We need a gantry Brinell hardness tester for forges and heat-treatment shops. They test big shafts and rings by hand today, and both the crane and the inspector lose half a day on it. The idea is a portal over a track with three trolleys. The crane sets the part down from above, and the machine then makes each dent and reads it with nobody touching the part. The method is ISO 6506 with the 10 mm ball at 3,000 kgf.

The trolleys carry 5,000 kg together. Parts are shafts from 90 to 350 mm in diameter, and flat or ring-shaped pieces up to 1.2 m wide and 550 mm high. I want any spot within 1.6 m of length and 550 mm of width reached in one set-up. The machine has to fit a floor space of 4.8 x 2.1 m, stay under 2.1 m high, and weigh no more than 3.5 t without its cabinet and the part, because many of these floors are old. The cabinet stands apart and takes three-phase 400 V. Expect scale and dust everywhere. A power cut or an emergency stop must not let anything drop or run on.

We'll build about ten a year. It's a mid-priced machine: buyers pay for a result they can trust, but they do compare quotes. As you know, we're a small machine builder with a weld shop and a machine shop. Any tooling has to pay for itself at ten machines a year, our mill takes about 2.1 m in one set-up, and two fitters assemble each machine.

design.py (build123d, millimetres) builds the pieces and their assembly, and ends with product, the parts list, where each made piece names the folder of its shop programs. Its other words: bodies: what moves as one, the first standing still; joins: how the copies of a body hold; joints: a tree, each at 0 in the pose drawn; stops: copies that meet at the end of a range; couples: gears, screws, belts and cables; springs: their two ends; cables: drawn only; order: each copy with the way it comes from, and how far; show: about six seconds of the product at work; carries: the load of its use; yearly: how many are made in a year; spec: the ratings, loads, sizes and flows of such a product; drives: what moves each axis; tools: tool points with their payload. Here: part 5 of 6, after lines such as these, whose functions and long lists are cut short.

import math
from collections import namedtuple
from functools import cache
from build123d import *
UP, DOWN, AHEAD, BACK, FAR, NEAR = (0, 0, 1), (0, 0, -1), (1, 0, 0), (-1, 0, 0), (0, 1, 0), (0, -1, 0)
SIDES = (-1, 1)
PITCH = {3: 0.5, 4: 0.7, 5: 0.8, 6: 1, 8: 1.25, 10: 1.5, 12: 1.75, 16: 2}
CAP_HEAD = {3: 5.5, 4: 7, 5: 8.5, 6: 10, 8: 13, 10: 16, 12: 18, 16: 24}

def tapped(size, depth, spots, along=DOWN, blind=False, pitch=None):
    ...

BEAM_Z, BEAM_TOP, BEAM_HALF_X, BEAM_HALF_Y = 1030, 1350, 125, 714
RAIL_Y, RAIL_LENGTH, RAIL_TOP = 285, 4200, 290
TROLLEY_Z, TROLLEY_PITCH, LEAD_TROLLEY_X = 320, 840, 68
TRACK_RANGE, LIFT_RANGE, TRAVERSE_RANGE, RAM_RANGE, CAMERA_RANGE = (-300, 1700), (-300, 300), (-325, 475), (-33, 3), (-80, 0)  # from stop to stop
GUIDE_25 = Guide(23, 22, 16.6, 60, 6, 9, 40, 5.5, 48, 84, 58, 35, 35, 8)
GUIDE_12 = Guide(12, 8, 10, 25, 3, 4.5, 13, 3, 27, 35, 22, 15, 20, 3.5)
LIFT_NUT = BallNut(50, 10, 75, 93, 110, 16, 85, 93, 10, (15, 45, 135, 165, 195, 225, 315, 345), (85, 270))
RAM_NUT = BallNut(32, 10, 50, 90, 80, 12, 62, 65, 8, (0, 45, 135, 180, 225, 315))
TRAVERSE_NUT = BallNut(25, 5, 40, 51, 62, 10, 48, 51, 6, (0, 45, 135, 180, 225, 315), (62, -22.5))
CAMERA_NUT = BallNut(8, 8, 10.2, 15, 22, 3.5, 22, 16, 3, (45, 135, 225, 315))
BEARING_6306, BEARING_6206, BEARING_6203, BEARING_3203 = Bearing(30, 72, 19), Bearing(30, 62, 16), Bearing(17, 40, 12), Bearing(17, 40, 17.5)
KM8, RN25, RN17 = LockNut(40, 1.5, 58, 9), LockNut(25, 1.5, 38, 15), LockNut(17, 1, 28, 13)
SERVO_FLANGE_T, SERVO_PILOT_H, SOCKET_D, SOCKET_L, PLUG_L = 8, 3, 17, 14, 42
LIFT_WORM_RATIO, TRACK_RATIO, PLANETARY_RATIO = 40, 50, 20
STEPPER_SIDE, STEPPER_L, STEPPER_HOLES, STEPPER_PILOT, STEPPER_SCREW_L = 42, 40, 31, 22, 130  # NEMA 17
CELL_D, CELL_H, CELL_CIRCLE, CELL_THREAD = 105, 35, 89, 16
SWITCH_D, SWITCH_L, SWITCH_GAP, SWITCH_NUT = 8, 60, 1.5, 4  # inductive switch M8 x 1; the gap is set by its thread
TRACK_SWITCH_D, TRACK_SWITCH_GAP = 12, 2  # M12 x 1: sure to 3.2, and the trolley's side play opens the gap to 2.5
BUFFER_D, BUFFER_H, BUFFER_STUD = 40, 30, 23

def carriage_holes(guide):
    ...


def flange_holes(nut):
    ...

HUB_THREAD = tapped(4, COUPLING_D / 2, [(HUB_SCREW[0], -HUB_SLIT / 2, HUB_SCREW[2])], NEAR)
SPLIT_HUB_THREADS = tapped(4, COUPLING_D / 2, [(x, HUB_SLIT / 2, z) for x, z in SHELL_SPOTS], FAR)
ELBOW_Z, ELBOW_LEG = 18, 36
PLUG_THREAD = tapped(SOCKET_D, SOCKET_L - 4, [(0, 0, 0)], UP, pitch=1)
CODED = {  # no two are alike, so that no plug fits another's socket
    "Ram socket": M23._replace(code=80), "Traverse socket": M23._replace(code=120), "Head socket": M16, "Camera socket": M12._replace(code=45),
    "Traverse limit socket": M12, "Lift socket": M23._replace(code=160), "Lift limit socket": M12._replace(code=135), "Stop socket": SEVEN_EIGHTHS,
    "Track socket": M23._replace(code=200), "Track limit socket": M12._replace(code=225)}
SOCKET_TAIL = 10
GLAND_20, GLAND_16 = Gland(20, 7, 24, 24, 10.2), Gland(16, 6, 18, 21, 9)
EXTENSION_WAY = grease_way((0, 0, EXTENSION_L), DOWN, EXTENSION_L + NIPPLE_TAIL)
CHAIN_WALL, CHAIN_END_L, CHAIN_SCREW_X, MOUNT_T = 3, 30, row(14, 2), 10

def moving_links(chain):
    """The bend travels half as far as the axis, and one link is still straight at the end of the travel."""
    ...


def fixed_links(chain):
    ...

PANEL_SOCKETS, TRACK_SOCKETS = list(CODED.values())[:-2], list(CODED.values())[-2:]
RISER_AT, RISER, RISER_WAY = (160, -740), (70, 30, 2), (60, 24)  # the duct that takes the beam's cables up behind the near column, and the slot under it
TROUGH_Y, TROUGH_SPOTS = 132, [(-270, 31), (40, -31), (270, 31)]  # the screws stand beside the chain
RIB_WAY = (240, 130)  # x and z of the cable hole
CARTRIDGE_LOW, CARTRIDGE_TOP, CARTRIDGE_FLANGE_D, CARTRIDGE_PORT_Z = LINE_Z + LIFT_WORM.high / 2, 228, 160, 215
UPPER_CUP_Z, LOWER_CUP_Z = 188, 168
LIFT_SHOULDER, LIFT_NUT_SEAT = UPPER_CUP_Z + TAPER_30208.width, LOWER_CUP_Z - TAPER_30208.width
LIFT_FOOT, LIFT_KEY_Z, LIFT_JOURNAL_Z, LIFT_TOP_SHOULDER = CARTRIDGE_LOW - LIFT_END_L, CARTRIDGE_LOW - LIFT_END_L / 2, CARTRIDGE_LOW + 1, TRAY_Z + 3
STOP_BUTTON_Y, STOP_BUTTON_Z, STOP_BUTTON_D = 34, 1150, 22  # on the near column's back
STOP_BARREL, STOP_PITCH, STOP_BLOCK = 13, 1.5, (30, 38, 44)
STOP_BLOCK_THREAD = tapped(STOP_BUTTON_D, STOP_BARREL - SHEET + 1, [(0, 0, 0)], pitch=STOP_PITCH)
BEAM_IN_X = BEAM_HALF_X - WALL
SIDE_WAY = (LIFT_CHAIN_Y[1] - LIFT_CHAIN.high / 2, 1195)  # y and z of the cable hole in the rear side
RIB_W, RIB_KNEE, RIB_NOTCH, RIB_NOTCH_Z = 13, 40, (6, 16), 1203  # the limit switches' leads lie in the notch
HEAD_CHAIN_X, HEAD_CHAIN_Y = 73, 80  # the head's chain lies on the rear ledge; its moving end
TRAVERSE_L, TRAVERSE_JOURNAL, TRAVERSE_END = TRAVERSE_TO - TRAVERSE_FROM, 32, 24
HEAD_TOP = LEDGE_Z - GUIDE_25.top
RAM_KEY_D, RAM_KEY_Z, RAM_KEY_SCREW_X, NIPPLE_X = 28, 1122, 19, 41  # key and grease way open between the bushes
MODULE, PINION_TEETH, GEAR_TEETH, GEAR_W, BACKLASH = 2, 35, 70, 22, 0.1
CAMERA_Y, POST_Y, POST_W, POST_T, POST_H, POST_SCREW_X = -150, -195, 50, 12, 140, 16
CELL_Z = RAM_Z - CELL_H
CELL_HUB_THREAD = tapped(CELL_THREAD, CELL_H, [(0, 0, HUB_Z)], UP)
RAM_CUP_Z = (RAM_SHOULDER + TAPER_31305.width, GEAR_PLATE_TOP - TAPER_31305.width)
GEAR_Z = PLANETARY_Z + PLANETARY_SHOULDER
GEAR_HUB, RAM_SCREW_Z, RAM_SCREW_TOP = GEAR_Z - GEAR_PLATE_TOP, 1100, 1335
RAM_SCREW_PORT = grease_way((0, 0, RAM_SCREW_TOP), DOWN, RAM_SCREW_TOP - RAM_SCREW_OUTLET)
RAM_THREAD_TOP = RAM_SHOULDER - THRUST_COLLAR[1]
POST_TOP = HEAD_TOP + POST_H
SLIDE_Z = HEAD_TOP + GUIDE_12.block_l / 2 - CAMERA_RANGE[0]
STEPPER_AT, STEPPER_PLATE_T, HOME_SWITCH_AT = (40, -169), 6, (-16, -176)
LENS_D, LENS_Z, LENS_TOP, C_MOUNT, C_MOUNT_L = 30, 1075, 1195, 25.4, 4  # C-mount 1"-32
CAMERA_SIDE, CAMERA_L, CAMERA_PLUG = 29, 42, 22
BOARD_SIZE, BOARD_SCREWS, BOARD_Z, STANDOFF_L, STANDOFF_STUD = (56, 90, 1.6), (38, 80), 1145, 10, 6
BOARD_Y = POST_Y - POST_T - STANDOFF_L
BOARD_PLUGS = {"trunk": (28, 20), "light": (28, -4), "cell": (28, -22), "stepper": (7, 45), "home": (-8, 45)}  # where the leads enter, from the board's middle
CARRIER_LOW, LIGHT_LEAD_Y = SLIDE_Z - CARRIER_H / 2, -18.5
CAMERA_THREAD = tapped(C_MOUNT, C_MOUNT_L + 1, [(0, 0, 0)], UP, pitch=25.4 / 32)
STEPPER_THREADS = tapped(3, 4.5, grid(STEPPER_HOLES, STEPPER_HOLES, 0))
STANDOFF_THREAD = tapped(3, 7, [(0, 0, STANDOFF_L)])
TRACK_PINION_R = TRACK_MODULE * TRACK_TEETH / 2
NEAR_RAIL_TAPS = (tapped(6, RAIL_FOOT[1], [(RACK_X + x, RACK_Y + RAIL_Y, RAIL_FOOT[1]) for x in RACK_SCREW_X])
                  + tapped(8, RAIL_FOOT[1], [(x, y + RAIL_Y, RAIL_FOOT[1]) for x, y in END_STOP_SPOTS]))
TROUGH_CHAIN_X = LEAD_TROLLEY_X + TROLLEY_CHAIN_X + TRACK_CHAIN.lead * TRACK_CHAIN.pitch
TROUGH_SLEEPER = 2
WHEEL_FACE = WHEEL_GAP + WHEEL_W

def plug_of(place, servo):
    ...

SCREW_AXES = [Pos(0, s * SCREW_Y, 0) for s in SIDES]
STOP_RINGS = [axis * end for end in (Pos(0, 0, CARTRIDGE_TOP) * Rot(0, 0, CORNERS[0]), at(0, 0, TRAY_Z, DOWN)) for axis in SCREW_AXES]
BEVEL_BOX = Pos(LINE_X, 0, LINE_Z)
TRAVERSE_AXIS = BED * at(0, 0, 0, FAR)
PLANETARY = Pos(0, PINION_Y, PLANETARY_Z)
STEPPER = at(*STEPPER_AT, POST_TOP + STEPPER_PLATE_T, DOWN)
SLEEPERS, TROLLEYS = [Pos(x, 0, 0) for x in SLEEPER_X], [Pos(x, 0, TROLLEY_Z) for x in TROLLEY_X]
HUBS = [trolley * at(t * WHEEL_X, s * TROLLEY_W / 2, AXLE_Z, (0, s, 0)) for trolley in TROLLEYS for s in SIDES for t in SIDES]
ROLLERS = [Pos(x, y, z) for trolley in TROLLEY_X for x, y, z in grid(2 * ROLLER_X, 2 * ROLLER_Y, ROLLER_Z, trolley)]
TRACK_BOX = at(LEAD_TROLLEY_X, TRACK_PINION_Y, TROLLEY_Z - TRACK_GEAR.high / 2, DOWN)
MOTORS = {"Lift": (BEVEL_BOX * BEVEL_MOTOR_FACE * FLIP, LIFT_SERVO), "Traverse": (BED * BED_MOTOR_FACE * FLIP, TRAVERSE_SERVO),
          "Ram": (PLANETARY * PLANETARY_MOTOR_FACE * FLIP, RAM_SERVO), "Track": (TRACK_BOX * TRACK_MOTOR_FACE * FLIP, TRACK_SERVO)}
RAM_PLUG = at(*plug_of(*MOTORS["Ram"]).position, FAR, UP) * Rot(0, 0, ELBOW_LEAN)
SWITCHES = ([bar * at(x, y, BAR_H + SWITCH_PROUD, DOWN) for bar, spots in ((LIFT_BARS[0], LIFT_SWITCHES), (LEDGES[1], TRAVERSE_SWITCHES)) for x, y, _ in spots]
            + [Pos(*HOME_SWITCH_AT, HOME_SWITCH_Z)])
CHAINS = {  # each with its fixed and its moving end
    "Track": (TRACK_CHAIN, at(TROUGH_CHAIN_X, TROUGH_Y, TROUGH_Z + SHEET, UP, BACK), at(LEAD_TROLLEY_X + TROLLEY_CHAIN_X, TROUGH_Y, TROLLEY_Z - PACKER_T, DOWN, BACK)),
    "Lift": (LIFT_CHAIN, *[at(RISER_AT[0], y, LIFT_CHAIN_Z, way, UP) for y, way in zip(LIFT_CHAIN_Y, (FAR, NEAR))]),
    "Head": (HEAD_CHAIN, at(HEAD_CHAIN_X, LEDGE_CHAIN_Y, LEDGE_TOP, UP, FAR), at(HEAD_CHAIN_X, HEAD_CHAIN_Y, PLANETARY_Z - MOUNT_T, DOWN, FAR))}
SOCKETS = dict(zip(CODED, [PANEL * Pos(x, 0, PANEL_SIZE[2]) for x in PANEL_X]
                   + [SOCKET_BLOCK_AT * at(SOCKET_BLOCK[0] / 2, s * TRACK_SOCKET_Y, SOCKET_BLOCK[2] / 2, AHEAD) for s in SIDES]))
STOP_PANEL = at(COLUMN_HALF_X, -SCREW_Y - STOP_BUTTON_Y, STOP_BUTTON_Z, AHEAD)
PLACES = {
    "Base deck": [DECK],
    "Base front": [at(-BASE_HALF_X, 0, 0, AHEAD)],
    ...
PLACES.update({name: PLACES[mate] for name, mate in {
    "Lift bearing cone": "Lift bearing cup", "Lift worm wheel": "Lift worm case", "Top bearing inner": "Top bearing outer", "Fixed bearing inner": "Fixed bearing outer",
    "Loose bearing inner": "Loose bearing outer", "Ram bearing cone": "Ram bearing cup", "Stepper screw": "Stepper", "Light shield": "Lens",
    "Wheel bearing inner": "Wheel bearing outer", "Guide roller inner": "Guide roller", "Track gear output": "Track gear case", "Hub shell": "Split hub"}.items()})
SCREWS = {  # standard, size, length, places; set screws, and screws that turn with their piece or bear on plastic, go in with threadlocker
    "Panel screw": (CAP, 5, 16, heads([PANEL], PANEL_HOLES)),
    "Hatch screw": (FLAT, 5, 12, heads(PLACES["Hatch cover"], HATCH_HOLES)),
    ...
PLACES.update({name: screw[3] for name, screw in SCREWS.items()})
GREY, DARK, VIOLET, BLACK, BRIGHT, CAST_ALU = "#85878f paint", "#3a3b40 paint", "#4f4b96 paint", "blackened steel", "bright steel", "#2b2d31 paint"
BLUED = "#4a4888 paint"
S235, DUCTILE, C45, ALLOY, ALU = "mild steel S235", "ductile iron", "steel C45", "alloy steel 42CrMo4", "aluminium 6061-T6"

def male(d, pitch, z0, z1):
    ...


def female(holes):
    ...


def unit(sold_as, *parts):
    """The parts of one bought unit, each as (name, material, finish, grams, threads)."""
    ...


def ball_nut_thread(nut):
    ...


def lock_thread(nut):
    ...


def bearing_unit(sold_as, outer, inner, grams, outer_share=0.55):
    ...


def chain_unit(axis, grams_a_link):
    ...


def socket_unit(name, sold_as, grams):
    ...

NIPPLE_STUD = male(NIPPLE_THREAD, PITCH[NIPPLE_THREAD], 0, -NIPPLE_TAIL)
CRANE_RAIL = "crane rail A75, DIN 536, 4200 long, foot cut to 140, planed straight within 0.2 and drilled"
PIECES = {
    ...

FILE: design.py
    **unit("ball screw and nut 50 x 10, class C5, 1705 long, 60 kN",
           ("Lift ball screw", "bearing steel", BRIGHT, 23500, male(KM8.thread, KM8.pitch, LIFT_JOURNAL_Z, LIFT_NUT_SEAT + 1) + male(LIFT_NUT.screw, LIFT_NUT.lead, CARTRIDGE_TOP, LIFT_TOP_SHOULDER)),
           ("Lift ball nut", "bearing steel", BLACK, 2200, ball_nut_thread(LIFT_NUT))),
    **unit("ball screw and nut 25 x 5, class C5, 1077 long, 16.9 kN",
           ("Traverse ball screw", "bearing steel", BRIGHT, 3700, male(RN17.thread, RN17.pitch, -TRAVERSE_JOURNAL, 1 - BEARING_3203.width) + male(TRAVERSE_NUT.screw, TRAVERSE_NUT.lead, 0, TRAVERSE_L)),
           ("Traverse ball nut", "bearing steel", "grey steel", 380, ball_nut_thread(TRAVERSE_NUT))),
    **unit("ball screw and nut 32 x 10, class C5, 235 long, drilled for grease, 47.1 kN",
           ("Ram ball screw", "bearing steel", BRIGHT, 1150, male(RN25.thread, RN25.pitch, GEAR_Z + GEAR_W - 1, RAM_SCREW_TOP) + male(RAM_NUT.screw, RAM_NUT.lead, RAM_SCREW_Z, RAM_THREAD_TOP)
            + female(RAM_SCREW_PORT[:1])),
           ("Ram ball nut", "bearing steel", "grey steel", 950, ball_nut_thread(RAM_NUT))),
    **unit("lead screw stepper motor 17 x 40, Tr8 x 8, 130 long, 24 V 1.5 A", ("Stepper", "laminated steel", "black paint", 275, female(STEPPER_THREADS)),
           ("Stepper screw", "stainless steel 304", BRIGHT, 90, male(CAMERA_NUT.screw, 2, 3, STEPPER_SCREW_L)),
           ("Stepper nut", "brass", "brass", 12, female(tapped(CAMERA_NUT.screw, CAMERA_NUT.length, [(0, 0, CAMERA_NUT.flange_t)], pitch=2) + flange_holes(CAMERA_NUT)))),
    **unit("rack and pinion set, module 2, 36 teeth, 2050 long", ("Rack", C45, BLACK, 8400), ("Track pinion", C45, BLACK, 630)),
    **unit(f"{CRANE_RAIL} for countersunk screws and the rack", ("Near rail", "steel", "#70727b paint", 206000, female(NEAR_RAIL_TAPS))),
    **unit(f"{CRANE_RAIL} 14", ("Far rail", "steel", "#70727b paint", 206000)),
    **unit("profile rail 25, black chromed, 1460 long, with two self-lubricating flange carriages of 26.5 kN", ("Lift rail", "bearing steel", BLACK, 4690),
           ("Lift carriage", "bearing steel", BLACK, 590)),
    **unit("profile rail 25, 1090 long, with two self-lubricating carriages of 26.5 kN", ("Traverse rail", "bearing steel", "ground steel", 3500),
           ("Traverse carriage", "bearing steel", "ground steel", 510, female(carriage_holes(GUIDE_25)))),
    **unit("profile rail and carriage miniature 12, 120 long, 2.84 kN", ("Camera rail", "bearing steel", "ground steel", 78),
           ("Camera carriage", "bearing steel", "ground steel", 34, female(carriage_holes(GUIDE_12)))),
    **bearing_unit("taper roller bearing 30208, 40 x 80 x 19.75", "Lift bearing cup", "Lift bearing cone", 420),
    **bearing_unit("taper roller bearing 31305, 25 x 62 x 18.25", "Ram bearing cup", "Ram bearing cone", 260, 0.35),
    **bearing_unit("sealed ball bearing 6206-2RS, 30 x 62 x 16", "Top bearing outer", "Top bearing inner", 200),
    **bearing_unit("sealed ball bearing 6306-2RS, 30 x 72 x 19", "Wheel bearing outer", "Wheel bearing inner", 350),
    **bearing_unit("sealed ball bearing 6203-2RS, 17 x 40 x 12", "Loose bearing outer", "Loose bearing inner", 65),
    **bearing_unit("double-row angular contact bearing 3203-2RS, 17 x 40 x 17.5", "Fixed bearing outer", "Fixed bearing inner", 95),
    **bearing_unit("track roller bearing LR5201-2RS, 12 x 35 x 16", "Guide roller", "Guide roller inner", 75),
    **unit("bearing lock nut KM8, M40 x 1.5, self-locking", ("Lift lock nut", "steel", BLACK, 85, lock_thread(KM8))),
    **unit("precision lock nut M25 x 1.5, 90 kN", ("Ram lock nut", "steel", BLACK, 75, lock_thread(RN25))),
    **unit("precision lock nut M17 x 1", ("Traverse lock nut", "steel", BLACK, 36, lock_thread(RN17))),
    **{name: {"bought": f"shaft circlip DIN 471 {size}", "material": "spring steel", "finish": BLACK, "grams": grams, "flexible": True} for name, size, grams in (
        ("Wheel circlip", "30 x 1.5, groove 28.6 x 1.6", 3.2), ("Top circlip", "30 x 1.5, groove 28.6 x 1.6", 3.2), ("Traverse circlip", "17 x 1, groove 16.2 x 1.1", 0.8))},
    **unit("parallel key DIN6885 A 8 x 7 x 32, steel C45", ("Lift key", C45, BRIGHT, 13)),
    **unit("parallel key DIN6885 A 8 x 7 x 18, steel C45", ("Gear key", C45, BRIGHT, 7)),
    **unit("parallel key DIN6885 A 6 x 6 x 18, steel C45", ("Pinion key", C45, BRIGHT, 5)),
    **unit("parallel key DIN6885 A 6 x 6 x 18, steel C45", ("Servo key", C45, BRIGHT, 5)),
    **unit("parallel key DIN6885 A 5 x 5 x 18, steel C45", ("Track servo key", C45, BRIGHT, 3)),
    **unit("large washer ISO 7093 M8", ("Pinion washer", "steel", "zinc steel", 6)),
    **unit("jaw coupling 34 with clamping or half-shell hubs, bores 14, 12 N m", ("Coupling hub", "aluminium", "aluminium", 30, female(HUB_THREAD)),
           ("Split hub", "aluminium", "aluminium", 30, female(SPLIT_HUB_THREADS)), ("Hub shell", "aluminium", "aluminium", 12), ("Coupling spider", "TPU", "#c0281e plastic", 5)),
    **unit("rotary shaft seal 50 x 80 x 8, type A, nbr", ("Lift seal", "rubber NBR", "black rubber", 35)),
    **unit("rod wiper 80 x 90 x 7, nbr in a steel case", ("Ram wiper", "rubber NBR", "black rubber", 14)),
    **unit("spiral spring screw cover 108 / 80, 1500 drawn out", ("Lower screw cover", "spring steel", BLUED, 3000)),
    **unit("spiral spring screw cover 84 / 76, 750 drawn out", ("Upper screw cover", "spring steel", BLUED, 1000)),
    **unit("urethane stop sleeve 40 x 15, counterbored for M6, 95 Shore A", ("Stop sleeve", "TPU", "black plastic", 21)),
    **unit("rubber buffer 40 x 30, one M8 stud", ("Buffer", "rubber NR", "black rubber", 68, male(8, PITCH[8], 0, -BUFFER_STUD))),
    **unit("inductive proximity switch M8 x 1, 24 V, 2 mm, with lead", ("Proximity switch", "brass", "nickel", 20, male(SWITCH_D, 1, 0, SWITCH_L))),
    **unit("hex lock nut M8 x 1, 13 across flats", ("Switch nut", "brass", "nickel", 3, female(tapped(SWITCH_D, SWITCH_NUT, [(0, 0, 0)], UP, pitch=1)))),
    **unit("inductive proximity switch M12 x 1, flush, 24 V, 4 mm, with lead", ("Track switch", "brass", "nickel", 35, male(TRACK_SWITCH_D, 1, 0, SWITCH_L))),
    **unit("hex lock nut M12 x 1, 17 across flats", ("Track switch nut", "brass", "nickel", 5, female(tapped(TRACK_SWITCH_D, SWITCH_NUT, [(0, 0, 0)], UP, pitch=1)))),
    **chain_unit("Track", 9), **chain_unit("Lift", 20), **chain_unit("Head", 8),
    **unit("emergency stop button 22 mm, 40 mm head, twist release", ("Stop button", "PA6", "#c0281e plastic", 35, male(STOP_BUTTON_D, STOP_PITCH, 0, -STOP_BARREL))),
    **unit("contact block 2 NC, 24 V 3 A, for a 22 mm stop button", ("Stop contacts", "PA6", "black plastic", 30, female(STOP_BLOCK_THREAD))),
    **{name: part for axis in MOTORS for name, part in socket_unit(f"{axis} socket", f"M23, hybrid, second key at {CODED[f'{axis} socket'].code} degrees, 630 V 20 A", 70).items()},
    **socket_unit("Head socket", "M16, 12 pins, 60 V 3 A", 35),
    **socket_unit("Camera socket", "M12, X-coded, screened, for Ethernet with PoE, 60 V 0.5 A", 22),
    **socket_unit("Traverse limit socket", "M12, A-coded, 5 pins, 60 V 4 A", 22),
    **socket_unit("Lift limit socket", "M12, B-coded, 5 pins, 60 V 4 A", 22),
    **socket_unit("Track limit socket", "M12, A-coded, 8 pins, 30 V 2 A", 22),
    **socket_unit("Stop socket", "7/8 inch, 4 pins, 250 V 9 A", 45),
    **unit("keyed hybrid servo plug M17, 630 V 14 A", ("Servo plug", "zinc", "nickel", 60, female(PLUG_THREAD))),
    **unit("keyed hybrid servo plug M17, angled, 630 V 14 A", ("Angled plug", "zinc", "nickel", 75, female(PLUG_THREAD))),
    **unit("brass cable gland M20 x 1.5, cable 7 to 13 mm, IP68", ("Power gland", "brass", "nickel", 47, male(GLAND_20.thread, 1.5, 0, -GLAND_20.tail))),
    **unit("brass cable gland M16 x 1.5, with an insert for two 4 mm leads, IP68", ("Signal gland", "brass", "nickel", 26, male(GLAND_16.thread, 1.5, 0, -GLAND_16.tail))),
    **unit("straight cone-head grease nipple, M6 x 1", ("Grease nipple", "steel", "zinc steel", 3, NIPPLE_STUD)),
    **unit("cone-head grease nipple, 90 degrees, M6 x 1", ("Angled nipple", "steel", "zinc steel", 8, NIPPLE_STUD)),
    **unit("extension for a grease fitting, M6 x 1, 18 long", ("Nipple extension", "steel", "zinc steel", 8, NIPPLE_STUD + female(EXTENSION_WAY[:1]))),
    **unit("spoke load cell 50 kN, 350 ohm, 2 mV/V", ("Load cell", ALLOY, "nickel", 1500, female(CELL_HUB_THREAD))),
    **unit("tungsten carbide ball 10 mm, ISO 6506-2", ("Indenter ball", "tungsten carbide", "grey steel", 8)),
    **unit("telecentric lens 0.8 x, C-mount, working distance 70", ("Lens", "aluminium", "black paint", 130, male(C_MOUNT, CAMERA_THREAD[0].pitch, LENS_TOP, LENS_TOP + C_MOUNT_L))),
    **unit("camera 5 MP, C-mount, Ethernet with PoE, 48 V 3 W", ("Camera", "aluminium", "black paint", 90, female(CAMERA_THREAD))),
    **unit("LED ring light 42 x 24, green, 24 V 1 W", ("Ring light", "aluminium", "#7fe0a0 plastic", 15)),
    **unit("hexagon standoff M3 x 10, male-female, brass", ("Standoff", "brass", "brass", 2, female(STANDOFF_THREAD) + male(3, PITCH[3], 0, -STANDOFF_STUD))),
    **unit("straight diamond locating pin, hardened, 12 m6 x 30, head 11.94 x 15", ("Diamond pin", "steel", BRIGHT, 21)),
    "Column dowel": {"bought": "ISO2338 12x30"},
    "Housing dowel": {"bought": "ISO2338 6x20"},
    "Earth washer": {"bought": "ISO7089 M6", "finish": "zinc steel"},
    "Rail washer": {"bought": "ISO7089 M10", "finish": BLACK},
    "Sample shaft": {"bought": "the user's forged shaft, 160 x 2220", "material": ALLOY, "finish": "grey steel", "grams": 349000, "prop": True},
    **{name: {"bought": f"{standard} M{size}x{length}", "finish": {"Earth screw": "zinc steel", "Cap plug": "grey steel"}.get(name, BLACK)}
       for name, (standard, size, length, _) in SCREWS.items()},
}


def n(name, *numbers):
    """The names of these copies of a piece, or of all."""
    return [f"{name}-{k}" for k in numbers or range(1, len(PLACES[name]) + 1)]


def every(*titles):
    return [copy for title in titles for copy in n(title)]


def one(name, number=1):
    return f"{name}-{number}"


def share(name, k, parts):
    """The numbers of the copies that belong to the k-th of several like assemblies, from 0."""
    size = len(PLACES[name]) // parts
    return range(k * size + 1, (k + 1) * size + 1)


def part_of(name, k, parts):
    return n(name, *share(name, k, parts))


# ---------------------------------------------------------------- what moves

BODIES = {
    "frame": [],
    "train": every("Trolley body", "Stub axle", "Wheel bearing inner", "Wheel circlip", "Guide roller inner", "Roller spacer", "Roller screw", "Drawbar", "Drawbar screw", "Striker",
                   "Striker screw", "Track gear case", "Track gearbox screw", "Track servo stator", "Track servo screw", "Pinion hood", "Hood screw", "Track switch", "Track switch nut",
                   "Chain packer", "Track chain end", "Sample shaft") + n("Track chain screw", 3, 4) + n("Servo plug", 3),
    **{f"wheel {k + 1}": n("Wheel", k + 1) + n("Wheel cap", k + 1) + n("Cap plug", k + 1) + part_of("Wheel bearing outer", k, len(HUBS)) for k in range(len(HUBS))},
    **{f"roller {k + 1}": n("Guide roller", k + 1) for k in range(len(ROLLERS))},
    "track pinion": every("Track gear output", "Track pinion") + n("Pinion key", 2) + n("Pinion washer", 2) + n("Pinion screw", 2),
    "track rotor": every("Track gear input", "Track servo rotor", "Track servo key"),
    "beam": every("Beam top", "Beam side", "Beam rear side", "Beam tab", "Beam end", "Beam rib", "Lug gusset", "Front ledge", "Rear ledge", "Beam guard", "Guard screw", "Lift carriage", "Lift carriage screw",
                  "Lift ball nut", "Lift nut screw", "Traverse rail", "Traverse rail screw", "Traverse bed", "Bearing retainer", "Retainer screw", "Traverse end block",
                  "Traverse mount screw", "End block screw", "Fixed bearing outer", "Loose bearing outer", "Traverse servo stator", "Traverse servo screw", "Stop sleeve", "Stop screw",
                  "Near stop post", "Far stop post", "Lift chain end", "Head chain")
    + n("Chain screw", 3, 4, 5, 6) + n("Angled nipple", 1, 2) + n("Servo plug", 2) + n("Cable grommet", 3) + n("Grommet screw", 3) + n("Proximity switch", 3, 4) + n("Switch nut", 3, 4),
    **{f"{side} screw": [one(name, k + 1) for name in ("Lift ball screw", "Lift lock nut", "Lift key", "Lift worm wheel", "Top bearing inner", "Top circlip")]
       + part_of("Lift bearing cone", k, 2) for k, side in enumerate(("near", "far"))},
    "line shaft": every("Cross shaft", "Lift worm", "Bevel output", "Split hub", "Hub shell", "Shell screw") + n("Coupling spider", 1, 2, 4, 5)
    + [copy for name in ("Coupling hub", "Coupling screw") for copy in n(name, 1, 2, 3, 4, 7, 8)],
    "lift rotor": every("Bevel input", "Lift servo rotor") + n("Servo key", 1),
    "head": every("Head plate", "Traverse carriage", "Head carriage screw", "Ram housing", "Housing screw", "Ram bush", "Ram wiper", "Ram key", "Housing dowel", "Gear plate",
                  "Gear plate screw", "Ram bearing cup", "Planetary case", "Planetary screw", "Ram servo stator", "Ram servo screw", "Gear cover", "Cover screw", "Nut bracket",
                  "Bracket screw", "Traverse ball nut", "Traverse nut screw", "Camera post", "Post screw", "Camera rail", "Camera rail screw", "Camera stop screw", "Stepper plate",
                  "Stepper plate screw", "Stepper", "Stepper mount screw", "Standoff", "Amplifier board", "Board screw", "Angled plug", "Ram key screw", "Nipple extension",
                  "Chain shoe", "Shoe screw", "Head chain end")
    + n("Chain screw", 7, 8) + n("Grease nipple", 3) + n("Angled nipple", 3, 4) + n("Proximity switch", 5) + n("Switch nut", 5),

    "traverse screw": every("Traverse ball screw", "Fixed bearing inner", "Loose bearing inner", "Traverse lock nut", "Traverse circlip", "Traverse servo rotor")
    + n("Coupling spider", 3) + n("Coupling hub", 5, 6) + n("Coupling screw", 5, 6),
    "ram": every("Ram", "Stop collar", "Ram ball nut", "Ram nut screw", "Load cell", "Cell screw", "Indenter chuck", "Chuck set screw", "Indenter holder", "Indenter ball", "Ball cap"),
    "ram screw": every("Ram ball screw", "Ram bearing cone", "Ram gear", "Gear key", "Ram lock nut") + n("Grease nipple", 4),
    "ram pinion": every("Planetary output", "Ram pinion") + n("Pinion key", 1) + n("Pinion washer", 1) + n("Pinion screw", 1),
    "ram rotor": every("Planetary input", "Ram servo rotor") + n("Servo key", 2),
    "camera": every("Camera carriage", "Camera carrier", "Carrier screw", "Stepper nut", "Stepper nut screw", "Lens", "Lens set screw", "Camera", "Light shield", "Ring light",
                    "Home flag", "Flag screw"),
    "camera screw": every("Stepper screw"),
}


def slide(name, on, moves, point, axis, travel, **more):
    return {"name": name, "type": "slide", "on": on, "moves": moves, "at": list(point), "axis": list(axis), "range": list(travel), **more}


def spins(body, on, place, axis=None):
    return {"name": body, "type": "hinge", "on": on, "moves": body, "at": list(place.position), "axis": list(axis or Plane(place).z_dir)}


JOINTS = [
    slide("track", "frame", "train", (LEAD_TROLLEY_X, 0, RAIL_TOP), AHEAD, TRACK_RANGE, lifts_off=True),
    slide("lift", "frame", "beam", (0, 0, (BEAM_Z + BEAM_TOP) / 2), UP, LIFT_RANGE),
    slide("traverse", "beam", "head", (0, 0, HEAD_TOP), FAR, TRAVERSE_RANGE),
    slide("ram", "head", "ram", (0, 0, RAM_KEY_Z), UP, RAM_RANGE),
    slide("camera", "head", "camera", (0, POST_Y, SLIDE_Z), UP, CAMERA_RANGE),
    *[spins(f"wheel {k + 1}", "train", hub * Pos(0, 0, WHEEL_FACE / 2), FAR) for k, hub in enumerate(HUBS)],
    *[spins(f"roller {k + 1}", "train", roller) for k, roller in enumerate(ROLLERS)],
    spins("track pinion", "train", TRACK_BOX, UP), spins("track rotor", "train", MOTORS["Track"][0]),
    *[spins(f"{side} screw", "frame", axis * Pos(0, 0, UPPER_CUP_Z)) for side, axis in zip(("near", "far"), SCREW_AXES)],
    spins("line shaft", "frame", BEVEL_BOX, FAR), spins("lift rotor", "frame", MOTORS["Lift"][0]),
    spins("traverse screw", "beam", TRAVERSE_AXIS),
    spins("ram screw", "head", Pos(0, 0, RAM_CUP_Z[0])), spins("ram pinion", "head", PLANETARY), spins("ram rotor", "head", MOTORS["Ram"][0]),
    spins("camera screw", "head", STEPPER, UP),
]


def geared(follows, drive, ratio, follower, driver):
    return {"follows": follows, "drive": drive, "ratio": ratio, "between": [follower, driver], "unit": True}


COUPLES = [
    # The guide rollers turn only while they touch a rail, and so have no couple
    *[{"follows": f"wheel {k + 1}", "drive": "track", "between": [one("Wheel", k + 1), ("Near rail-1", "Far rail-1")[k // 2 % 2]], "friction": True} for k in range(len(HUBS))],
    geared("track pinion", "track", -math.degrees(1 / TRACK_PINION_R), "Track pinion-1", "Rack-1"),
    geared("track rotor", "track pinion", TRACK_RATIO, "Track gear input-1", "Track gear output-1"),
    *[geared(f"{side} screw", "lift", -360 / LIFT_NUT.lead, one("Lift ball screw", k), one("Lift ball nut", k)) for k, side in ((1, "near"), (2, "far"))],
    geared("line shaft", "near screw", LIFT_WORM_RATIO, "Lift worm-1", "Lift worm wheel-1"),
    geared("lift rotor", "line shaft", 1, "Bevel input-1", "Bevel output-1"),
    geared("traverse screw", "traverse", -360 / TRAVERSE_NUT.lead, "Traverse ball screw-1", "Traverse ball nut-1"),
    geared("ram screw", "ram", -360 / RAM_NUT.lead, "Ram ball screw-1", "Ram ball nut-1"),
    {"follows": "ram pinion", "drive": "ram screw", "ratio": -GEAR_TEETH / PINION_TEETH, "between": ["Ram pinion-1", "Ram gear-1"]},
    geared("ram rotor", "ram pinion", PLANETARY_RATIO, "Planetary input-1", "Planetary output-1"),
    geared("camera screw", "camera", -360 / CAMERA_NUT.lead, "Stepper screw-1", "Stepper nut-1"),
]
STOPS = [{"joint": joint, "at": end, "between": pair} for joint, travel, pairs in (
    ("track", TRACK_RANGE, (["Striker-1", "Buffer-1"], ["Striker-2", "Buffer-2"])),
    ("lift", LIFT_RANGE, (["Lift ball nut-1", "Lower stop tube-1"], ["Lift ball nut-1", "Upper stop tube-1"])),
    ("traverse", TRAVERSE_RANGE, (["Head plate-1", "Stop sleeve-1"], ["Head plate-1", "Stop sleeve-2"])),
    ("ram", RAM_RANGE, (["Stop collar-1", "Ram housing-1"], ["Ram-1", "Head plate-1"])),
    ("camera", CAMERA_RANGE, (["Camera carriage-1", "Head plate-1"], ["Camera carriage-1", "Camera stop screw-1"]))) for end, pair in zip(travel, pairs)]


def servo_pair(axis):
    return [f"{axis} servo stator-1", f"{axis} servo rotor-1"]


DRIVES = [  # newtons and mm a second at the slide
    # The track's gearbox runs backward as freely as forward, so the brake's 1.3 N m slips at 71 N m on the pinion, or 1960 N, and stops 5.5 t in 14 mm.
    {"joint": "track", "by": servo_pair("Track"), "rated": 1500, "peak": 2000, "speed": 100, "brake": True},  # 1.27 N m x 50 x 0.92, on a pinion of radius 36 at 95%
    {"joint": "lift", "by": servo_pair("Lift"), "rated": 40000, "peak": 60000, "speed": 8.3, "brake": True},  # 3.18 N m x 40 x 0.57, two screws of lead 10 at 90%
    {"joint": "traverse", "by": servo_pair("Traverse"), "rated": 1400, "peak": 4000, "speed": 50},  # 1.27 N m, lead 5 at 90%
    {"joint": "ram", "by": servo_pair("Ram"), "rated": 45000, "peak": 50000, "speed": 12, "brake": True},  # 2.39 N m x 40 x 0.9, lead 10 at 90%; trips at 32.4 kN
    {"joint": "camera", "by": ["Stepper-1", "Stepper screw-1"], "rated": 100, "peak": 140, "speed": 40},  # 0.3 N m, lead 8 at 60%
]

# ---------------------------------------------------------------- joins: MIG fillet welds, fits and clamps


def joined(how, first, second):
    """Each of the first copies with its share of the second."""
    return [[first[k * len(first) // len(second)], copy, how] for k, copy in enumerate(second)]


SLEEPER_TOPS = n("Sleeper top")[:TROUGH_SLEEPER] + n("Trough sleeper top") + n("Sleeper top")[TROUGH_SLEEPER:]
BEAM_WALLS = every("Beam side", "Beam rear side")
JOINS = [
    *joined("weld", n("Base deck"), every("Base front", "Base rear", "Base slant", "Service wall", "Base end", "Base rib", "Drive pad")),
    *joined("weld", n("Base front"), every("Base rib", "Base slant")), *joined("weld", n("Base rear"), every("Base rib", "Service wall")),
    *joined("weld", n("Base end"), n("Base slant")), *joined("weld", n("Base end"), n("Service wall")),
    *joined("weld", every("Near column shell", "Far column shell"), n("Column flange")),
    *joined("weld", every("Near column shell", "Far column shell"), every("Switch bar", "Guide bar")),
    *joined("weld", n("Near column shell"), every("Cable riser", "Column tab")),
    *joined("weld", n("Tray floor"), every("Rim side", "Rim corner", "Rim end")),
    *joined("weld", n("Rim side"), n("Rim corner", 4, 1, 2, 3)), *joined("weld", n("Rim end"), n("Rim corner")),
    *joined("weld", n("Beam top"), BEAM_WALLS + every("Beam end", "Lug gusset")), *joined("weld", n("Beam end"), n("Lug gusset")), *joined("weld", n("Beam rear side"), n("Beam tab")),
    *joined("weld", BEAM_WALLS, n("Beam end") * 2), *joined("weld", BEAM_WALLS, n("Beam rib")), *joined("weld", BEAM_WALLS, every("Front ledge", "Rear ledge")),
    *joined("weld", every("Front ledge", "Rear ledge"), n("Beam rib")), *joined("weld", n("Beam end"), every("Near stop post", "Far stop post")),
    *[join for name in ("Sleeper side", "Sleeper end", "Sleeper rib") for join in joined("weld", SLEEPER_TOPS, n(name))],
    *[join for k in range(len(SLEEPERS)) for join in joined("weld", part_of("Sleeper side", k, 4), part_of("Sleeper end", k, 4) * 2)],
    *joined("weld", n("Sleeper end"), n("Anchor lug")),
    *joined("weld", n("Stop ring"), every("Lower stop tube", "Upper stop tube")),
    *joined("press", n("Column flange", 1, 2), n("Column dowel")), *joined("press", n("Column flange", 1, 2), n("Diamond pin")),
    *joined("press", n("Bearing cartridge"), n("Lift bearing cup")), *joined("press", n("Bearing cartridge"), n("Lift seal")),
    *joined("press", n("Lift ball screw"), n("Lift bearing cone")), *joined("press", n("Lift ball screw"), n("Top bearing inner")),
    *joined("clamp", n("Cross shaft"), n("Coupling hub", 1, 7, 3, 8)), *joined("clamp", n("Bevel output"), n("Coupling hub", 2, 4)), *joined("clamp", n("Lift worm"), n("Split hub")), *joined("clamp", n("Lift worm"), n("Hub shell")),
    *joined("clamp", every("Traverse servo rotor", "Traverse ball screw"), n("Coupling hub", 5, 6)),
    *joined("press", n("Traverse ball screw"), every("Fixed bearing inner", "Loose bearing inner")),
    *joined("press", n("Ram housing"), every("Ram bush", "Housing dowel")), *joined("press", n("Head plate"), n("Ram wiper")),
    *joined("press", n("Gear plate"), n("Ram bearing cup")), *joined("press", n("Ram ball screw"), n("Ram bearing cone")),
    *joined("snap", every("Stub axle", "Lift ball screw", "Traverse ball screw"), every("Wheel circlip", "Top circlip", "Traverse circlip")),  # spread with pliers
    *joined("glue", n("Light shield"), n("Ring light")),
    *joined("press", n("Trolley body"), n("Stub axle")), *joined("press", n("Wheel"), n("Wheel bearing outer")), *joined("press", n("Wheel"), n("Wheel cap")),
    *joined("rests", n("Sample shaft"), n("Trolley body")),
]

# ---------------------------------------------------------------- order of assembly


def put(titles, way=UP, travel=400):
    return [{"put": titles, "from": list(way), "travel": travel}]


def each(titles, way=UP, travel=400):
    return [step for title in titles for step in put([title], way, travel)]


def along_axis(name, *numbers, travel=None):
    """These copies go in along their own z, those that point the same way together."""
    groups = {}
    for k in numbers or range(1, len(PLACES[name]) + 1):
        groups.setdefault(tuple(round(v, 3) + 0.0 for v in Plane(PLACES[name][k - 1]).z_dir), []).append(one(name, k))
    return [step for axis, titles in groups.items() for step in put(titles, axis, travel or (SCREWS[name][2] + 15 if name in SCREWS else 70))]


def reach_in(titles, *moves):
    return [{"put": titles, "path": [list(move) for move in moves]}]


def group(name, steps, way=UP, travel=400, path=None):
    return [{"group": name, "steps": steps}, {"put": [f"@{name}"], **({"path": path} if path else {"from": list(way), "travel": travel})}]


def pair(outer, inner, k=1):
    return [one(outer, k), one(inner, k)]


def servo_steps(axis, plug, key=()):
    way = tuple(-Plane(MOTORS[axis][0]).z_dir)
    motor = group(f"{axis.lower()} motor", put(servo_pair(axis)) + along_axis(*key, travel=10), way, 60) if key else put(servo_pair(axis), way, 60)
    return motor + along_axis(f"{axis} servo screw") + along_axis(*plug, travel=20)


def coupling(k):
    return n("Coupling hub", 2 * k - 1, 2 * k) + n("Coupling spider", k)


def rail_steps(name, numbers, carriages, aside):
    """The screws that a carriage covers go in last, with the carriages slid aside."""
    kind, numbered = carriages
    reach = (GUIDE_12 if kind == "Camera carriage" else GUIDE_25).block_l / 2 + CAP_HEAD[SCREWS[name][1]]
    covered = [k for k in numbers if any((PLACES[name][k - 1].position - PLACES[kind][j - 1].position).length < reach for j in numbered)]
    last = [{**step, "aside": {one(kind, j): aside for j in numbered}} for step in along_axis(name, *covered)]
    return along_axis(name, *[k for k in numbers if k not in covered]) + last


def limit_steps(numbers, *way_out):
    return along_axis("Proximity switch", *numbers) + reach_in(n("Switch nut", *numbers), *way_out)


def stop_tube_steps(name, numbers, way, travel):
    steps = [step for k, j in enumerate(numbers) for step in group(f"stop {j}", put(n("Stop ring", j)) + put(n(name, k + 1), way), way, travel)]
    return steps + along_axis("Stop ring screw", *[k for j in numbers for k in share("Stop ring screw", j - 1, len(STOP_RINGS))])


def grommet_steps(numbers, *way_out):
    return reach_in(n("Cable grommet", *numbers), *way_out) + reach_in(n("Grommet screw", *numbers), *way_out)


def nipple_steps(name, k):
    return along_axis(name, k, travel=10)


def switch_steps(switch, nut, *numbers):
    return along_axis(switch, *numbers, travel=50) + along_axis(nut, *numbers, travel=30)


def pinion_steps(name, k):
    return along_axis("Pinion key", k, travel=10) + along_axis(name, travel=30) + along_axis("Pinion washer", k, travel=10) + along_axis("Pinion screw", k)


def column_steps(k):
    inward, bars = (0, -SIDES[k], 0), every("Switch bar", "Guide bar")[2 * k:2 * k + 2]
    steps = put(n(("Near column shell", "Far column shell")[k])) + put(bars, inward) + put(part_of("Column flange", k, 2), inward)
    steps += put(every("Cable riser", "Column tab"), AHEAD) if k == 0 else []
    steps += put(part_of("Lift rail", k, 2), inward) + along_axis("Lift rail screw", *share("Lift rail screw", k, 2))
    if k == 0:
        steps += put(pair("Column dowel", "Diamond pin", 1), DOWN, 30) + put(pair("Column dowel", "Diamond pin", 2), UP, 30) + limit_steps((1, 2), (0, -30, 0), (-100, 0, 0), (0, 200, 0))
        steps += group("stop button", put(n("Stop plate")) + put(n("Stop button"), AHEAD, 40) + put(n("Stop contacts"), BACK, 40), AHEAD, 70) + along_axis("Stop plate screw")
        steps += along_axis("Lift chain") + along_axis("Chain screw", 1, 2)
    return steps


def line_steps(k):
    """The worm box rises onto its screw and into the open half of its coupling; so it comes off again, through the service window."""
    outward, hub = (0, SIDES[k], 0), 7 + k
    shaft = put(n("Cross shaft", k + 1)) + put([one("Coupling hub", hub), one("Coupling spider", 4 + k), one("Split hub", k + 1)], outward, 60) + along_axis("Coupling screw", hub, travel=30)
    return (group(f"cross shaft {k + 1}", shaft, path=[[0, 30 * SIDES[k], 0], [0, 0, -300]]) + along_axis("Coupling screw", 2 * k + 1, travel=150)
            + put([one(name, k + 1) for name in ("Lift worm case", "Lift worm wheel", "Lift worm")], DOWN))


def sleeper_steps(k):
    return (put([SLEEPER_TOPS[k]]) + put(part_of("Sleeper side", k, 4), DOWN) + put(part_of("Sleeper rib", k, 4), DOWN)
            + put(part_of("Sleeper end", k, 4), DOWN) + put(part_of("Anchor lug", k, 4), DOWN) + along_axis("Levelling screw", *share("Levelling screw", k, 4)))


def wheel_steps():
    steps = along_axis("Stub axle") + along_axis("Wheel")
    for place in (1, 2):
        for k in range(len(HUBS)):
            steps += put(pair("Wheel bearing outer", "Wheel bearing inner", 2 * k + place), Plane(HUBS[k]).z_dir, 70)
    return steps + along_axis("Wheel circlip") + along_axis("Wheel cap") + along_axis("Cap plug")


BASE_STEPS = (put(n("Base deck")) + put(every("Base front", "Base rear", "Drive pad"), DOWN) + put(n("Base rib"), DOWN) + put(every("Base slant", "Service wall"), DOWN)
              + put(n("Base end"), DOWN))
CARTRIDGE_STEPS = [put(n("Bearing cartridge", k + 1)) + put(pair("Lift bearing cup", "Lift bearing cone", 2 * k + 1)) + put(n("Lift seal", k + 1)) + nipple_steps("Grease nipple", k + 1)
                   for k in (0, 1)]
BEVEL_STEPS = (put(every("Bevel case", "Bevel output", "Bevel input")) + servo_steps("Lift", ("Servo plug", 1), ("Servo key", 1))
               + put(coupling(1), NEAR, 60) + put(coupling(2), FAR, 60) + along_axis("Coupling screw", 2, 4, travel=30))
LINE_STEPS = (group("lift drive", BEVEL_STEPS, DOWN) + along_axis("Gearbox bolt") + line_steps(0) + line_steps(1) + along_axis("Worm box bolt")
              + put(n("Hub shell"), DOWN) + along_axis("Shell screw", travel=150))
TRAVERSE_STEPS = (put(every("Traverse ball screw", "Traverse ball nut")) + put(n("Nut bracket"), FAR, 700) + along_axis("Traverse nut screw") + nipple_steps("Grease nipple", 3)
                  + group("traverse bearing", put(n("Traverse bed")) + put(pair("Fixed bearing outer", "Fixed bearing inner"), FAR, 30) + put(n("Bearing retainer"), FAR, 30)
                          + along_axis("Retainer screw"), NEAR, 80)
                  + put(n("Traverse lock nut"), NEAR, 100) + put(coupling(3), NEAR, 100) + servo_steps("Traverse", ("Servo plug", 2)) + along_axis("Coupling screw", 5, 6, travel=30)
                  + put(pair("Loose bearing outer", "Loose bearing inner"), FAR, 30) + put(n("Traverse circlip"), FAR, 30) + put(n("Traverse end block"), FAR, 30))
RAM_STEPS = (put(n("Ram housing")) + each(n("Ram bush"), DOWN, 150) + put(n("Housing dowel")) + put(n("Head plate"), DOWN) + along_axis("Housing screw") + put(n("Ram wiper"), DOWN)
             + put(n("Ram"), DOWN) + put(n("Ram key"), NEAR, 40) + along_axis("Ram key screw") + nipple_steps("Nipple extension", 1) + nipple_steps("Angled nipple", 3)
             + put(n("Stop collar")) + put(every("Ram ball screw", "Ram ball nut")) + along_axis("Ram nut screw")
             + put(n("Load cell"), DOWN) + along_axis("Cell screw") + put(n("Indenter chuck"), DOWN) + put(n("Indenter holder"), DOWN) + along_axis("Chuck set screw")
             + put(n("Indenter ball"), DOWN) + put(n("Ball cap"), DOWN))
GEAR_STEPS = (put(n("Gear plate")) + put(pair("Ram bearing cup", "Ram bearing cone", 1), DOWN) + put(every("Planetary case", "Planetary output", "Planetary input"), DOWN)
              + along_axis("Planetary screw") + nipple_steps("Nipple extension", 2) + nipple_steps("Angled nipple", 4)
              + servo_steps("Ram", ("Angled plug", 1), ("Servo key", 2)))
CAMERA_STEPS = (put(n("Camera post")) + put(every("Camera rail", "Camera carriage"), FAR) + rail_steps("Camera rail screw", share("Camera rail screw", 0, 1), ("Camera carriage", [1]), [0, 0, -60])
                + along_axis("Camera stop screw")
                + put(n("Camera carrier"), FAR) + along_axis("Carrier screw") + put(n("Home flag")) + along_axis("Flag screw")
                + group("stepper", put(n("Stepper plate")) + put(every("Stepper", "Stepper screw", "Stepper nut")) + along_axis("Stepper mount screw"))
                + along_axis("Stepper plate screw") + along_axis("Stepper nut screw") + switch_steps("Proximity switch", "Switch nut", 5)
                + put(n("Lens")) + put(n("Camera")) + group("light", put(n("Light shield")) + put(n("Ring light"), DOWN), DOWN) + along_axis("Lens set screw")
                + along_axis("Standoff", travel=20) + put(n("Amplifier board"), NEAR) + along_axis("Board screw"))
BEAM_STEPS = (group("front wall", put(n("Beam side")) + put(n("Front ledge"), AHEAD) + put(part_of("Beam rib", 0, 2), AHEAD))
              + group("rear wall", put(n("Beam rear side")) + put(n("Rear ledge"), BACK) + put(part_of("Beam rib", 1, 2), BACK) + put(n("Beam tab"), AHEAD))
              + put(n("Beam end")) + put(n("Beam top")) + put(every("Lug gusset", "Near stop post", "Far stop post"), DOWN)
              + [step for k in (0, 1) for step in put(n("Traverse rail", k + 1) + part_of("Traverse carriage", k, 2), DOWN)]
              + rail_steps("Traverse rail screw", share("Traverse rail screw", 0, 1), ("Traverse carriage", range(1, 5)), [0, 250, 0])
              + grommet_steps([3], (40, 0, 0)) + along_axis("Stop sleeve") + along_axis("Stop screw") + limit_steps((3, 4), (0, 0, 30), (-60, 0, 0), (0, 0, 300))
              + along_axis("Lift chain end") + along_axis("Chain screw", 3, 4)
              + [step for k, s in enumerate(SIDES) for step in put(part_of("Lift carriage", k, 2), (0, s, 0), 60)] + along_axis("Lift carriage screw"))
HEAD_STEPS = (group("traverse drive", TRAVERSE_STEPS, path=[[0, 0, 1], [25, 38, 0], [0, 0, 300]]) + along_axis("Traverse mount screw") + along_axis("End block screw")
              + reach_in(n("Head chain"), (0, 0, 80), (-20, 0, 0), (0, 0, 300)) + along_axis("Chain screw", 5, 6)
              + group("ram unit", RAM_STEPS, DOWN) + along_axis("Head carriage screw") + along_axis("Bracket screw")
              + group("ram gearing", GEAR_STEPS) + along_axis("Gear plate screw") + put(pair("Ram bearing cup", "Ram bearing cone", 2), UP, 100)
              + along_axis("Gear key", travel=10) + put(n("Ram gear"), UP, 100) + put(n("Ram lock nut"), UP, 100) + pinion_steps("Ram pinion", 1)
              + nipple_steps("Grease nipple", 4) + put(n("Gear cover"), UP, 100) + along_axis("Cover screw") + group("camera unit", CAMERA_STEPS) + along_axis("Post screw")
              + group("chain shoe", put(n("Chain shoe")) + along_axis("Head chain end") + along_axis("Chain screw", 7, 8), path=[[0, 120, 0], [-40, 0, 0], [0, 0, 300]])
              + along_axis("Shoe screw"))
TRAY_STEPS = put(n("Tray floor")) + put(n("Rim side")) + put(n("Rim end")) + put(n("Rim corner")) + stop_tube_steps("Upper stop tube", (3, 4), DOWN, 150)
PORTAL_STEPS = (group("base", BASE_STEPS) + group("near cartridge", CARTRIDGE_STEPS[0]) + group("far cartridge", CARTRIDGE_STEPS[1]) + along_axis("Cartridge screw")
                + put(n("Socket panel"), AHEAD) + along_axis("Panel screw") + put(every(*list(CODED)[:len(PANEL_SOCKETS)]), AHEAD, 70)
                + along_axis("Earth washer") + along_axis("Earth screw") + grommet_steps((1, 2), (0, -40, 0), (0, 0, -250)) + put(n("Hatch cover")) + along_axis("Hatch screw")
                + stop_tube_steps("Lower stop tube", (1, 2), UP, 1700) + put(n("Lower screw cover"), UP, 1700)
                + group("near column", column_steps(0), UP, 1700) + along_axis("Column foot screw", *share("Column foot screw", 0, 2)) + group("far column", column_steps(1), UP, 1700)
                + group("crossbeam", BEAM_STEPS + HEAD_STEPS + put(n("Beam guard"), DOWN, 150) + along_axis("Guard screw"), UP, 1000)
                + along_axis("Column foot screw", *share("Column foot screw", 1, 2))
                + [step for k in (1, 2) for step in group(f"lift screw {k}", put(pair("Lift ball screw", "Lift ball nut", k)) + nipple_steps("Angled nipple", k), UP, 1800)
                   + put(pair("Lift bearing cup", "Lift bearing cone", 2 * k), DOWN)]
                + along_axis("Lift nut screw") + put(n("Lift lock nut"), DOWN) + along_axis("Lift key", travel=10) + LINE_STEPS + along_axis("Service cover") + along_axis("Service screw")
                + put(n("Upper screw cover"), UP, 500) + group("tray", TRAY_STEPS) + along_axis("Column head screw")
                + [step for k in (1, 2) for step in put(pair("Top bearing outer", "Top bearing inner", k))] + put(n("Top circlip")) + put(n("Top seat")) + along_axis("Seat screw"))
TRAIN_STEPS = (put(n("Trolley body")) + wheel_steps() + put(n("Roller spacer"), DOWN)
               + [step for k in range(len(ROLLERS)) for step in put(pair("Guide roller", "Guide roller inner", k + 1), DOWN)] + along_axis("Roller screw")
               + group("track drive", put(every("Track gear case", "Track gear output", "Track gear input")) + servo_steps("Track", ("Servo plug", 3), ("Track servo key", 1)), DOWN) + along_axis("Track gearbox screw")
               + pinion_steps("Track pinion", 2) + put(n("Striker"), DOWN) + along_axis("Striker screw") + switch_steps("Track switch", "Track switch nut") + put(n("Drawbar"), DOWN) + along_axis("Drawbar screw")
               + put(n("Pinion hood"), DOWN) + along_axis("Hood screw") + put(n("Chain packer"), DOWN) + put(n("Track chain end"), DOWN) + along_axis("Track chain screw", 3, 4))
THROUGH_PORTAL = [[0, 0, 130], [-4500, 0, 0]]
ORDER = (group("portal", PORTAL_STEPS) + [step for k in range(len(SLEEPERS)) for step in group(f"sleeper {k + 1}", sleeper_steps(k))]
         + reach_in(every("Near rail", "Far rail"), *THROUGH_PORTAL) + along_axis("Rail screw") + along_axis("Rail washer") + along_axis("Gauge screw")
         + reach_in(n("Rack"), *THROUGH_PORTAL) + along_axis("Rack screw") + put(n("End stop")) + along_axis("End stop screw") + along_axis("Buffer")
         + put(n("Cable trough")) + along_axis("Trough screw") + put(n("Socket block")) + along_axis("Socket block screw") + put(every(*list(CODED)[len(PANEL_SOCKETS):]), AHEAD, 70)
         + along_axis("Power gland") + along_axis("Signal gland") + put(n("Track chain")) + along_axis("Track chain screw", 1, 2)
         + group("train", TRAIN_STEPS, path=THROUGH_PORTAL) + put(n("Beam prop")) + along_axis("Prop screw") + reach_in(n("Sample shaft"), *THROUGH_PORTAL))
# Base, columns, tray, beam and sleepers go out to be stress-relieved after welding; then their seats are milled and drilled, and they are painted round the masked seats.
# The base stands on trestles until the lift drive is in. The sleepers are levelled to its seats and grouted, and the far rail is set to the near one with a gauge bar.

# ---------------------------------------------------------------- cables
# Supply: the cabinet, which stands apart, takes 3 x 400 V, 8 A, behind a breaker for each drive. Its cables end at the sockets in the base's rear wall and on the track's socket block.
#        Each socket has a size or coding of its own (EN 60204-1, 13.4.5), so that no plug fits another's.
# Rails: 560 V link of the four servo drives, 5 A; 24 V, 5 A from the cabinet's supply for brakes, switches, stepper driver and amplifier board;
#        48 V, 0.1 A from the Ethernet switch for the camera; 10 V, 30 mA from the board's regulator for the load cell's bridge.
# Lift, ram, track and traverse servos: a drive each, 2.5 / 1.9 / 1 / 1 A rated and three times that at the peak; one hybrid cable each, with 4 x 0.75 mm2 for the
#        motor, 2 x 0.5 for the brake (24 V, 0.5 A from the drive's brake output; the traverse has none) and a screened pair for the absolute encoder.
#        The traverse's drive is a type that shorts its motor's windings whenever power or torque goes off.
# Camera stepper: 24 V, 1.5 A from its driver, by four cores of AWG 22 (the most that the JST XH contacts take) in the head's signal cable, across the amplifier board, and by its own lead.
# Load cell: lead to the board, whose amplifier sends 0.5 to 8.5 V for 0 to 50 kN down the signal cable to the ram drive's analogue input and to a limit relay.
#        While the ram rests, 500 N on the ball stops lift, traverse and track within 20 ms, or 0.2 mm of lift, and leaves only the lift's way up free.
#        32.4 kN, or a signal under 0.3 V, opens the safety relay. On its way down the lift's drive is held to a quarter of its torque.
# Ring light (24 V, 40 mA, a PLC output) and the camera slide's home switch (a PLC input): leads to the board, then the signal cable.
# Camera: its own Ethernet cable. Limit switches of lift, traverse and track: 24 V, 15 mA, two leads to a socket, then the drives' limit inputs.
# Stop button: two break contacts, by a four-core cable to the safety relay, which takes the torque off all drives, cuts the stepper's supply and drops the brakes.
#        The site's fence and light curtain, which keep hands from wheels, beam and ram, lie in the same circuit.
# Earth: the frame has its own screw on the base's rear wall; beam, head and trolleys are earthed by the earth core of their motor's cable.

# Cables in the chains are of chain grade, for a radius of 5 diameters, and are tied to both end brackets; the grommets pass their plugs.

SERVO_CABLE, SIGNAL_CABLE, ETHERNET, SHIELDED_LEAD, LEAD, THIN_LEAD = 10, 8, 6, 5, 4, 3
BEND = 3  # least radius of a fixed bend, in diameters
BUNDLE_X, LEADS_X, PLUG_Y = RIB_WAY[0] + 6, RIB_WAY[0] - 9, BOARD_Y - 5  # the beam's and the column's cables lie side by side in the ribs' grommets
RAM_LANE, SIGNAL_LANE, CAMERA_LANE = (HEAD_CHAIN_X + x for x in (-8.5, 1.5, 9.5))
NOTCH_X = BEAM_IN_X - RIB_NOTCH[0] / 2


def in_chain(axis, end, links, shift=0):
    """The middle of a chain, so many links from its fixed (1) or moving (2) end."""
    chain, place = CHAINS[axis][0], CHAINS[axis][end]
    return (place * Pos(CHAIN_END_L / 2 + links * chain.pitch, shift if end == 1 else -shift, chain.high / 2)).position


TRACK_LOOP, LIFT_LOOP, HEAD_LOOP = ((in_chain(axis, 1, fixed_links(chain)), in_chain(axis, 2, moving_links(chain))) for axis, (chain, *_) in CHAINS.items())
LOW_STRAND, HIGH_STRAND = (tip.Z for tip in HEAD_LOOP)


def run(body, d, *corners):
    """A stretch of cable on one body: straight lines through these corners, joined by bends."""
    corners = [Vector(corner) for corner in corners]
    ways = [(b - a).normalized() for a, b in zip(corners, corners[1:])]
    points = [(corners[0], ways[0])]
    for corner, before, after in zip(corners[1:], ways, ways[1:]):
        tangent = BEND * d * math.tan(math.radians(before.get_angle(after)) / 2)
        points += [(corner - before * tangent, before), (corner + after * tangent, after)]
    points.append((corners[-1], ways[-1]))
    kept = [point for k, point in enumerate(points) if k == 0 or (point[0] - points[k - 1][0]).length > 0.5]
    return [[body, [round(v, 1) for v in spot], [round(v, 3) for v in way]] for spot, way in kept]


def cable(d, *runs):
    return {"d": d, "finish": "orange rubber" if d == SERVO_CABLE else "black rubber", "through": [point for body, *corners in runs for point in run(body, d, *corners)]}


def rolling_links(axis, fixed, moving, drawn=None):
    """The bend of a chain, as two bands along its sides"""
    chain = CHAINS[axis][0]
    d, low, high = chain.radius // BEND, fixed_links(chain), moving_links(chain)
    return [cable(d, (fixed, *[in_chain(axis, 1, low + k, s * (chain.width - d) / 2) for k in (0, 0.1)]),
                  (moving, *[in_chain(axis, 2, k, s * (chain.width - d) / 2) for k in (high + 0.1, drawn or high)])) for s in SIDES]


def tail(name, shift=0):
    """The back of a socket."""
    return tuple((SOCKETS[f"{name} socket"] * Pos(shift, 0, -SOCKET_TAIL)).position)


def lead_out(place, length, *way):
    """The last corners of a cable that runs straight into a plug or switch."""
    return [tuple((place * Pos(0, 0, length + out)).position) for out in (*way, 0)]


def into_plug(axis, out):
    return lead_out(plug_of(*MOTORS[axis]), PLUG_L, out)


def into_switch(k, out, switches=SWITCHES):
    return lead_out(switches[k - 1], SWITCH_L, out)


def into_board(name, out):
    x, z = BOARD_PLUGS[name]
    return [(x + out, PLUG_Y, BOARD_Z + z) if x == BOARD_SIZE[0] / 2 else (x, PLUG_Y, BOARD_Z + z + out), (x, PLUG_Y, BOARD_Z + z)]


def to_beam(socket, lane, *onward):
    """Through the base's ribs, up the riser, round the lift's chain and in through the beam's rear side."""
    (_, y0, z0), x, z, entry, (rise, fall) = socket, RISER_AT[0] + lane, RIB_WAY[1] - lane, SIDE_WAY[1] - lane, LIFT_LOOP
    return [("frame", socket, (BUNDLE_X, y0, z0), (BUNDLE_X, y0 - 45, z), (BUNDLE_X, -540, z), (x, -690, z), (x, rise.Y, z), (x, rise.Y, rise.Z)),
            ("beam", (x, fall.Y, fall.Z), (x, fall.Y, entry), (onward[0], fall.Y, entry), *onward[1:])]


def to_head(socket, lane, x, *onward):
    """On along the rear ledge, and round the head's chain."""
    return [*to_beam(socket, lane, x, (x, -480, LOW_STRAND), (x, HEAD_LOOP[0].Y, LOW_STRAND)), ("head", (x, HEAD_LOOP[1].Y, HIGH_STRAND), *onward)]


def to_ledge_switch(k, lane):
    """Along the rear wall, in the notches of its ribs."""
    s, y = SIDES[k - 3], SWITCHES[k - 1].position.Y
    z = RIB_NOTCH_Z + 3 * s
    return cable(LEAD, *to_beam(tail("Traverse limit", 2 * s), lane, 92, (NOTCH_X, -548, z), (NOTCH_X, y - 30, z), *into_switch(k, z - SWITCHES[k - 1].position.Z - SWITCH_L)))


def to_column(socket, k, *onward):
    """Through the base's ribs, past the worm box and up inside the near column."""
    (_, y0, z0), z, y = socket, RIB_WAY[1] + 17 + 6 * k, -876 - 10 * k
    return ("frame", socket, (LEADS_X + 30, y0, z0), (LEADS_X, y0 - 30, z), (LEADS_X, -520, z), (112, -700, z), (112, -830, z), (72, y, z), (72, y, 260), *onward)


def to_trolley(d, socket, lane, *onward):
    """Along the trough, round the track's chain and back under the leading trolley."""
    y, (low, high) = TROUGH_Y + lane, TRACK_LOOP
    return cable(d, ("frame", socket, (socket[0] - 60, *socket[1:]), (TROUGH_CHAIN_X + CHAIN_END_L, y, low.Z), (low.X, y, low.Z)),
                 ("train", (high.X, y, high.Z), (onward[0], y, high.Z), *onward[1:]))


CAMERA_TOP = LENS_TOP + CAMERA_L + CAMERA_PLUG
CAMERA_BOW_Z = CAMERA_TOP + 50  # slack for the camera's slide
RAM_LEAD = [tuple((RAM_PLUG * Pos(out, 0, ELBOW_Z)).position) for out in (110, ELBOW_LEG)]
STOP_LEAD = tuple((STOP_PANEL * Pos(0, -STOP_BLOCK[1] / 2, -30)).position)
STEPPER_LEAD, LIGHT_Y, CELL_LEAD_Z = (STEPPER_AT[0], STEPPER_AT[1] - STEPPER_SIDE / 2, POST_TOP + STEPPER_L), CAMERA_Y + LIGHT_LEAD_Y, CELL_Z + CELL_H / 2
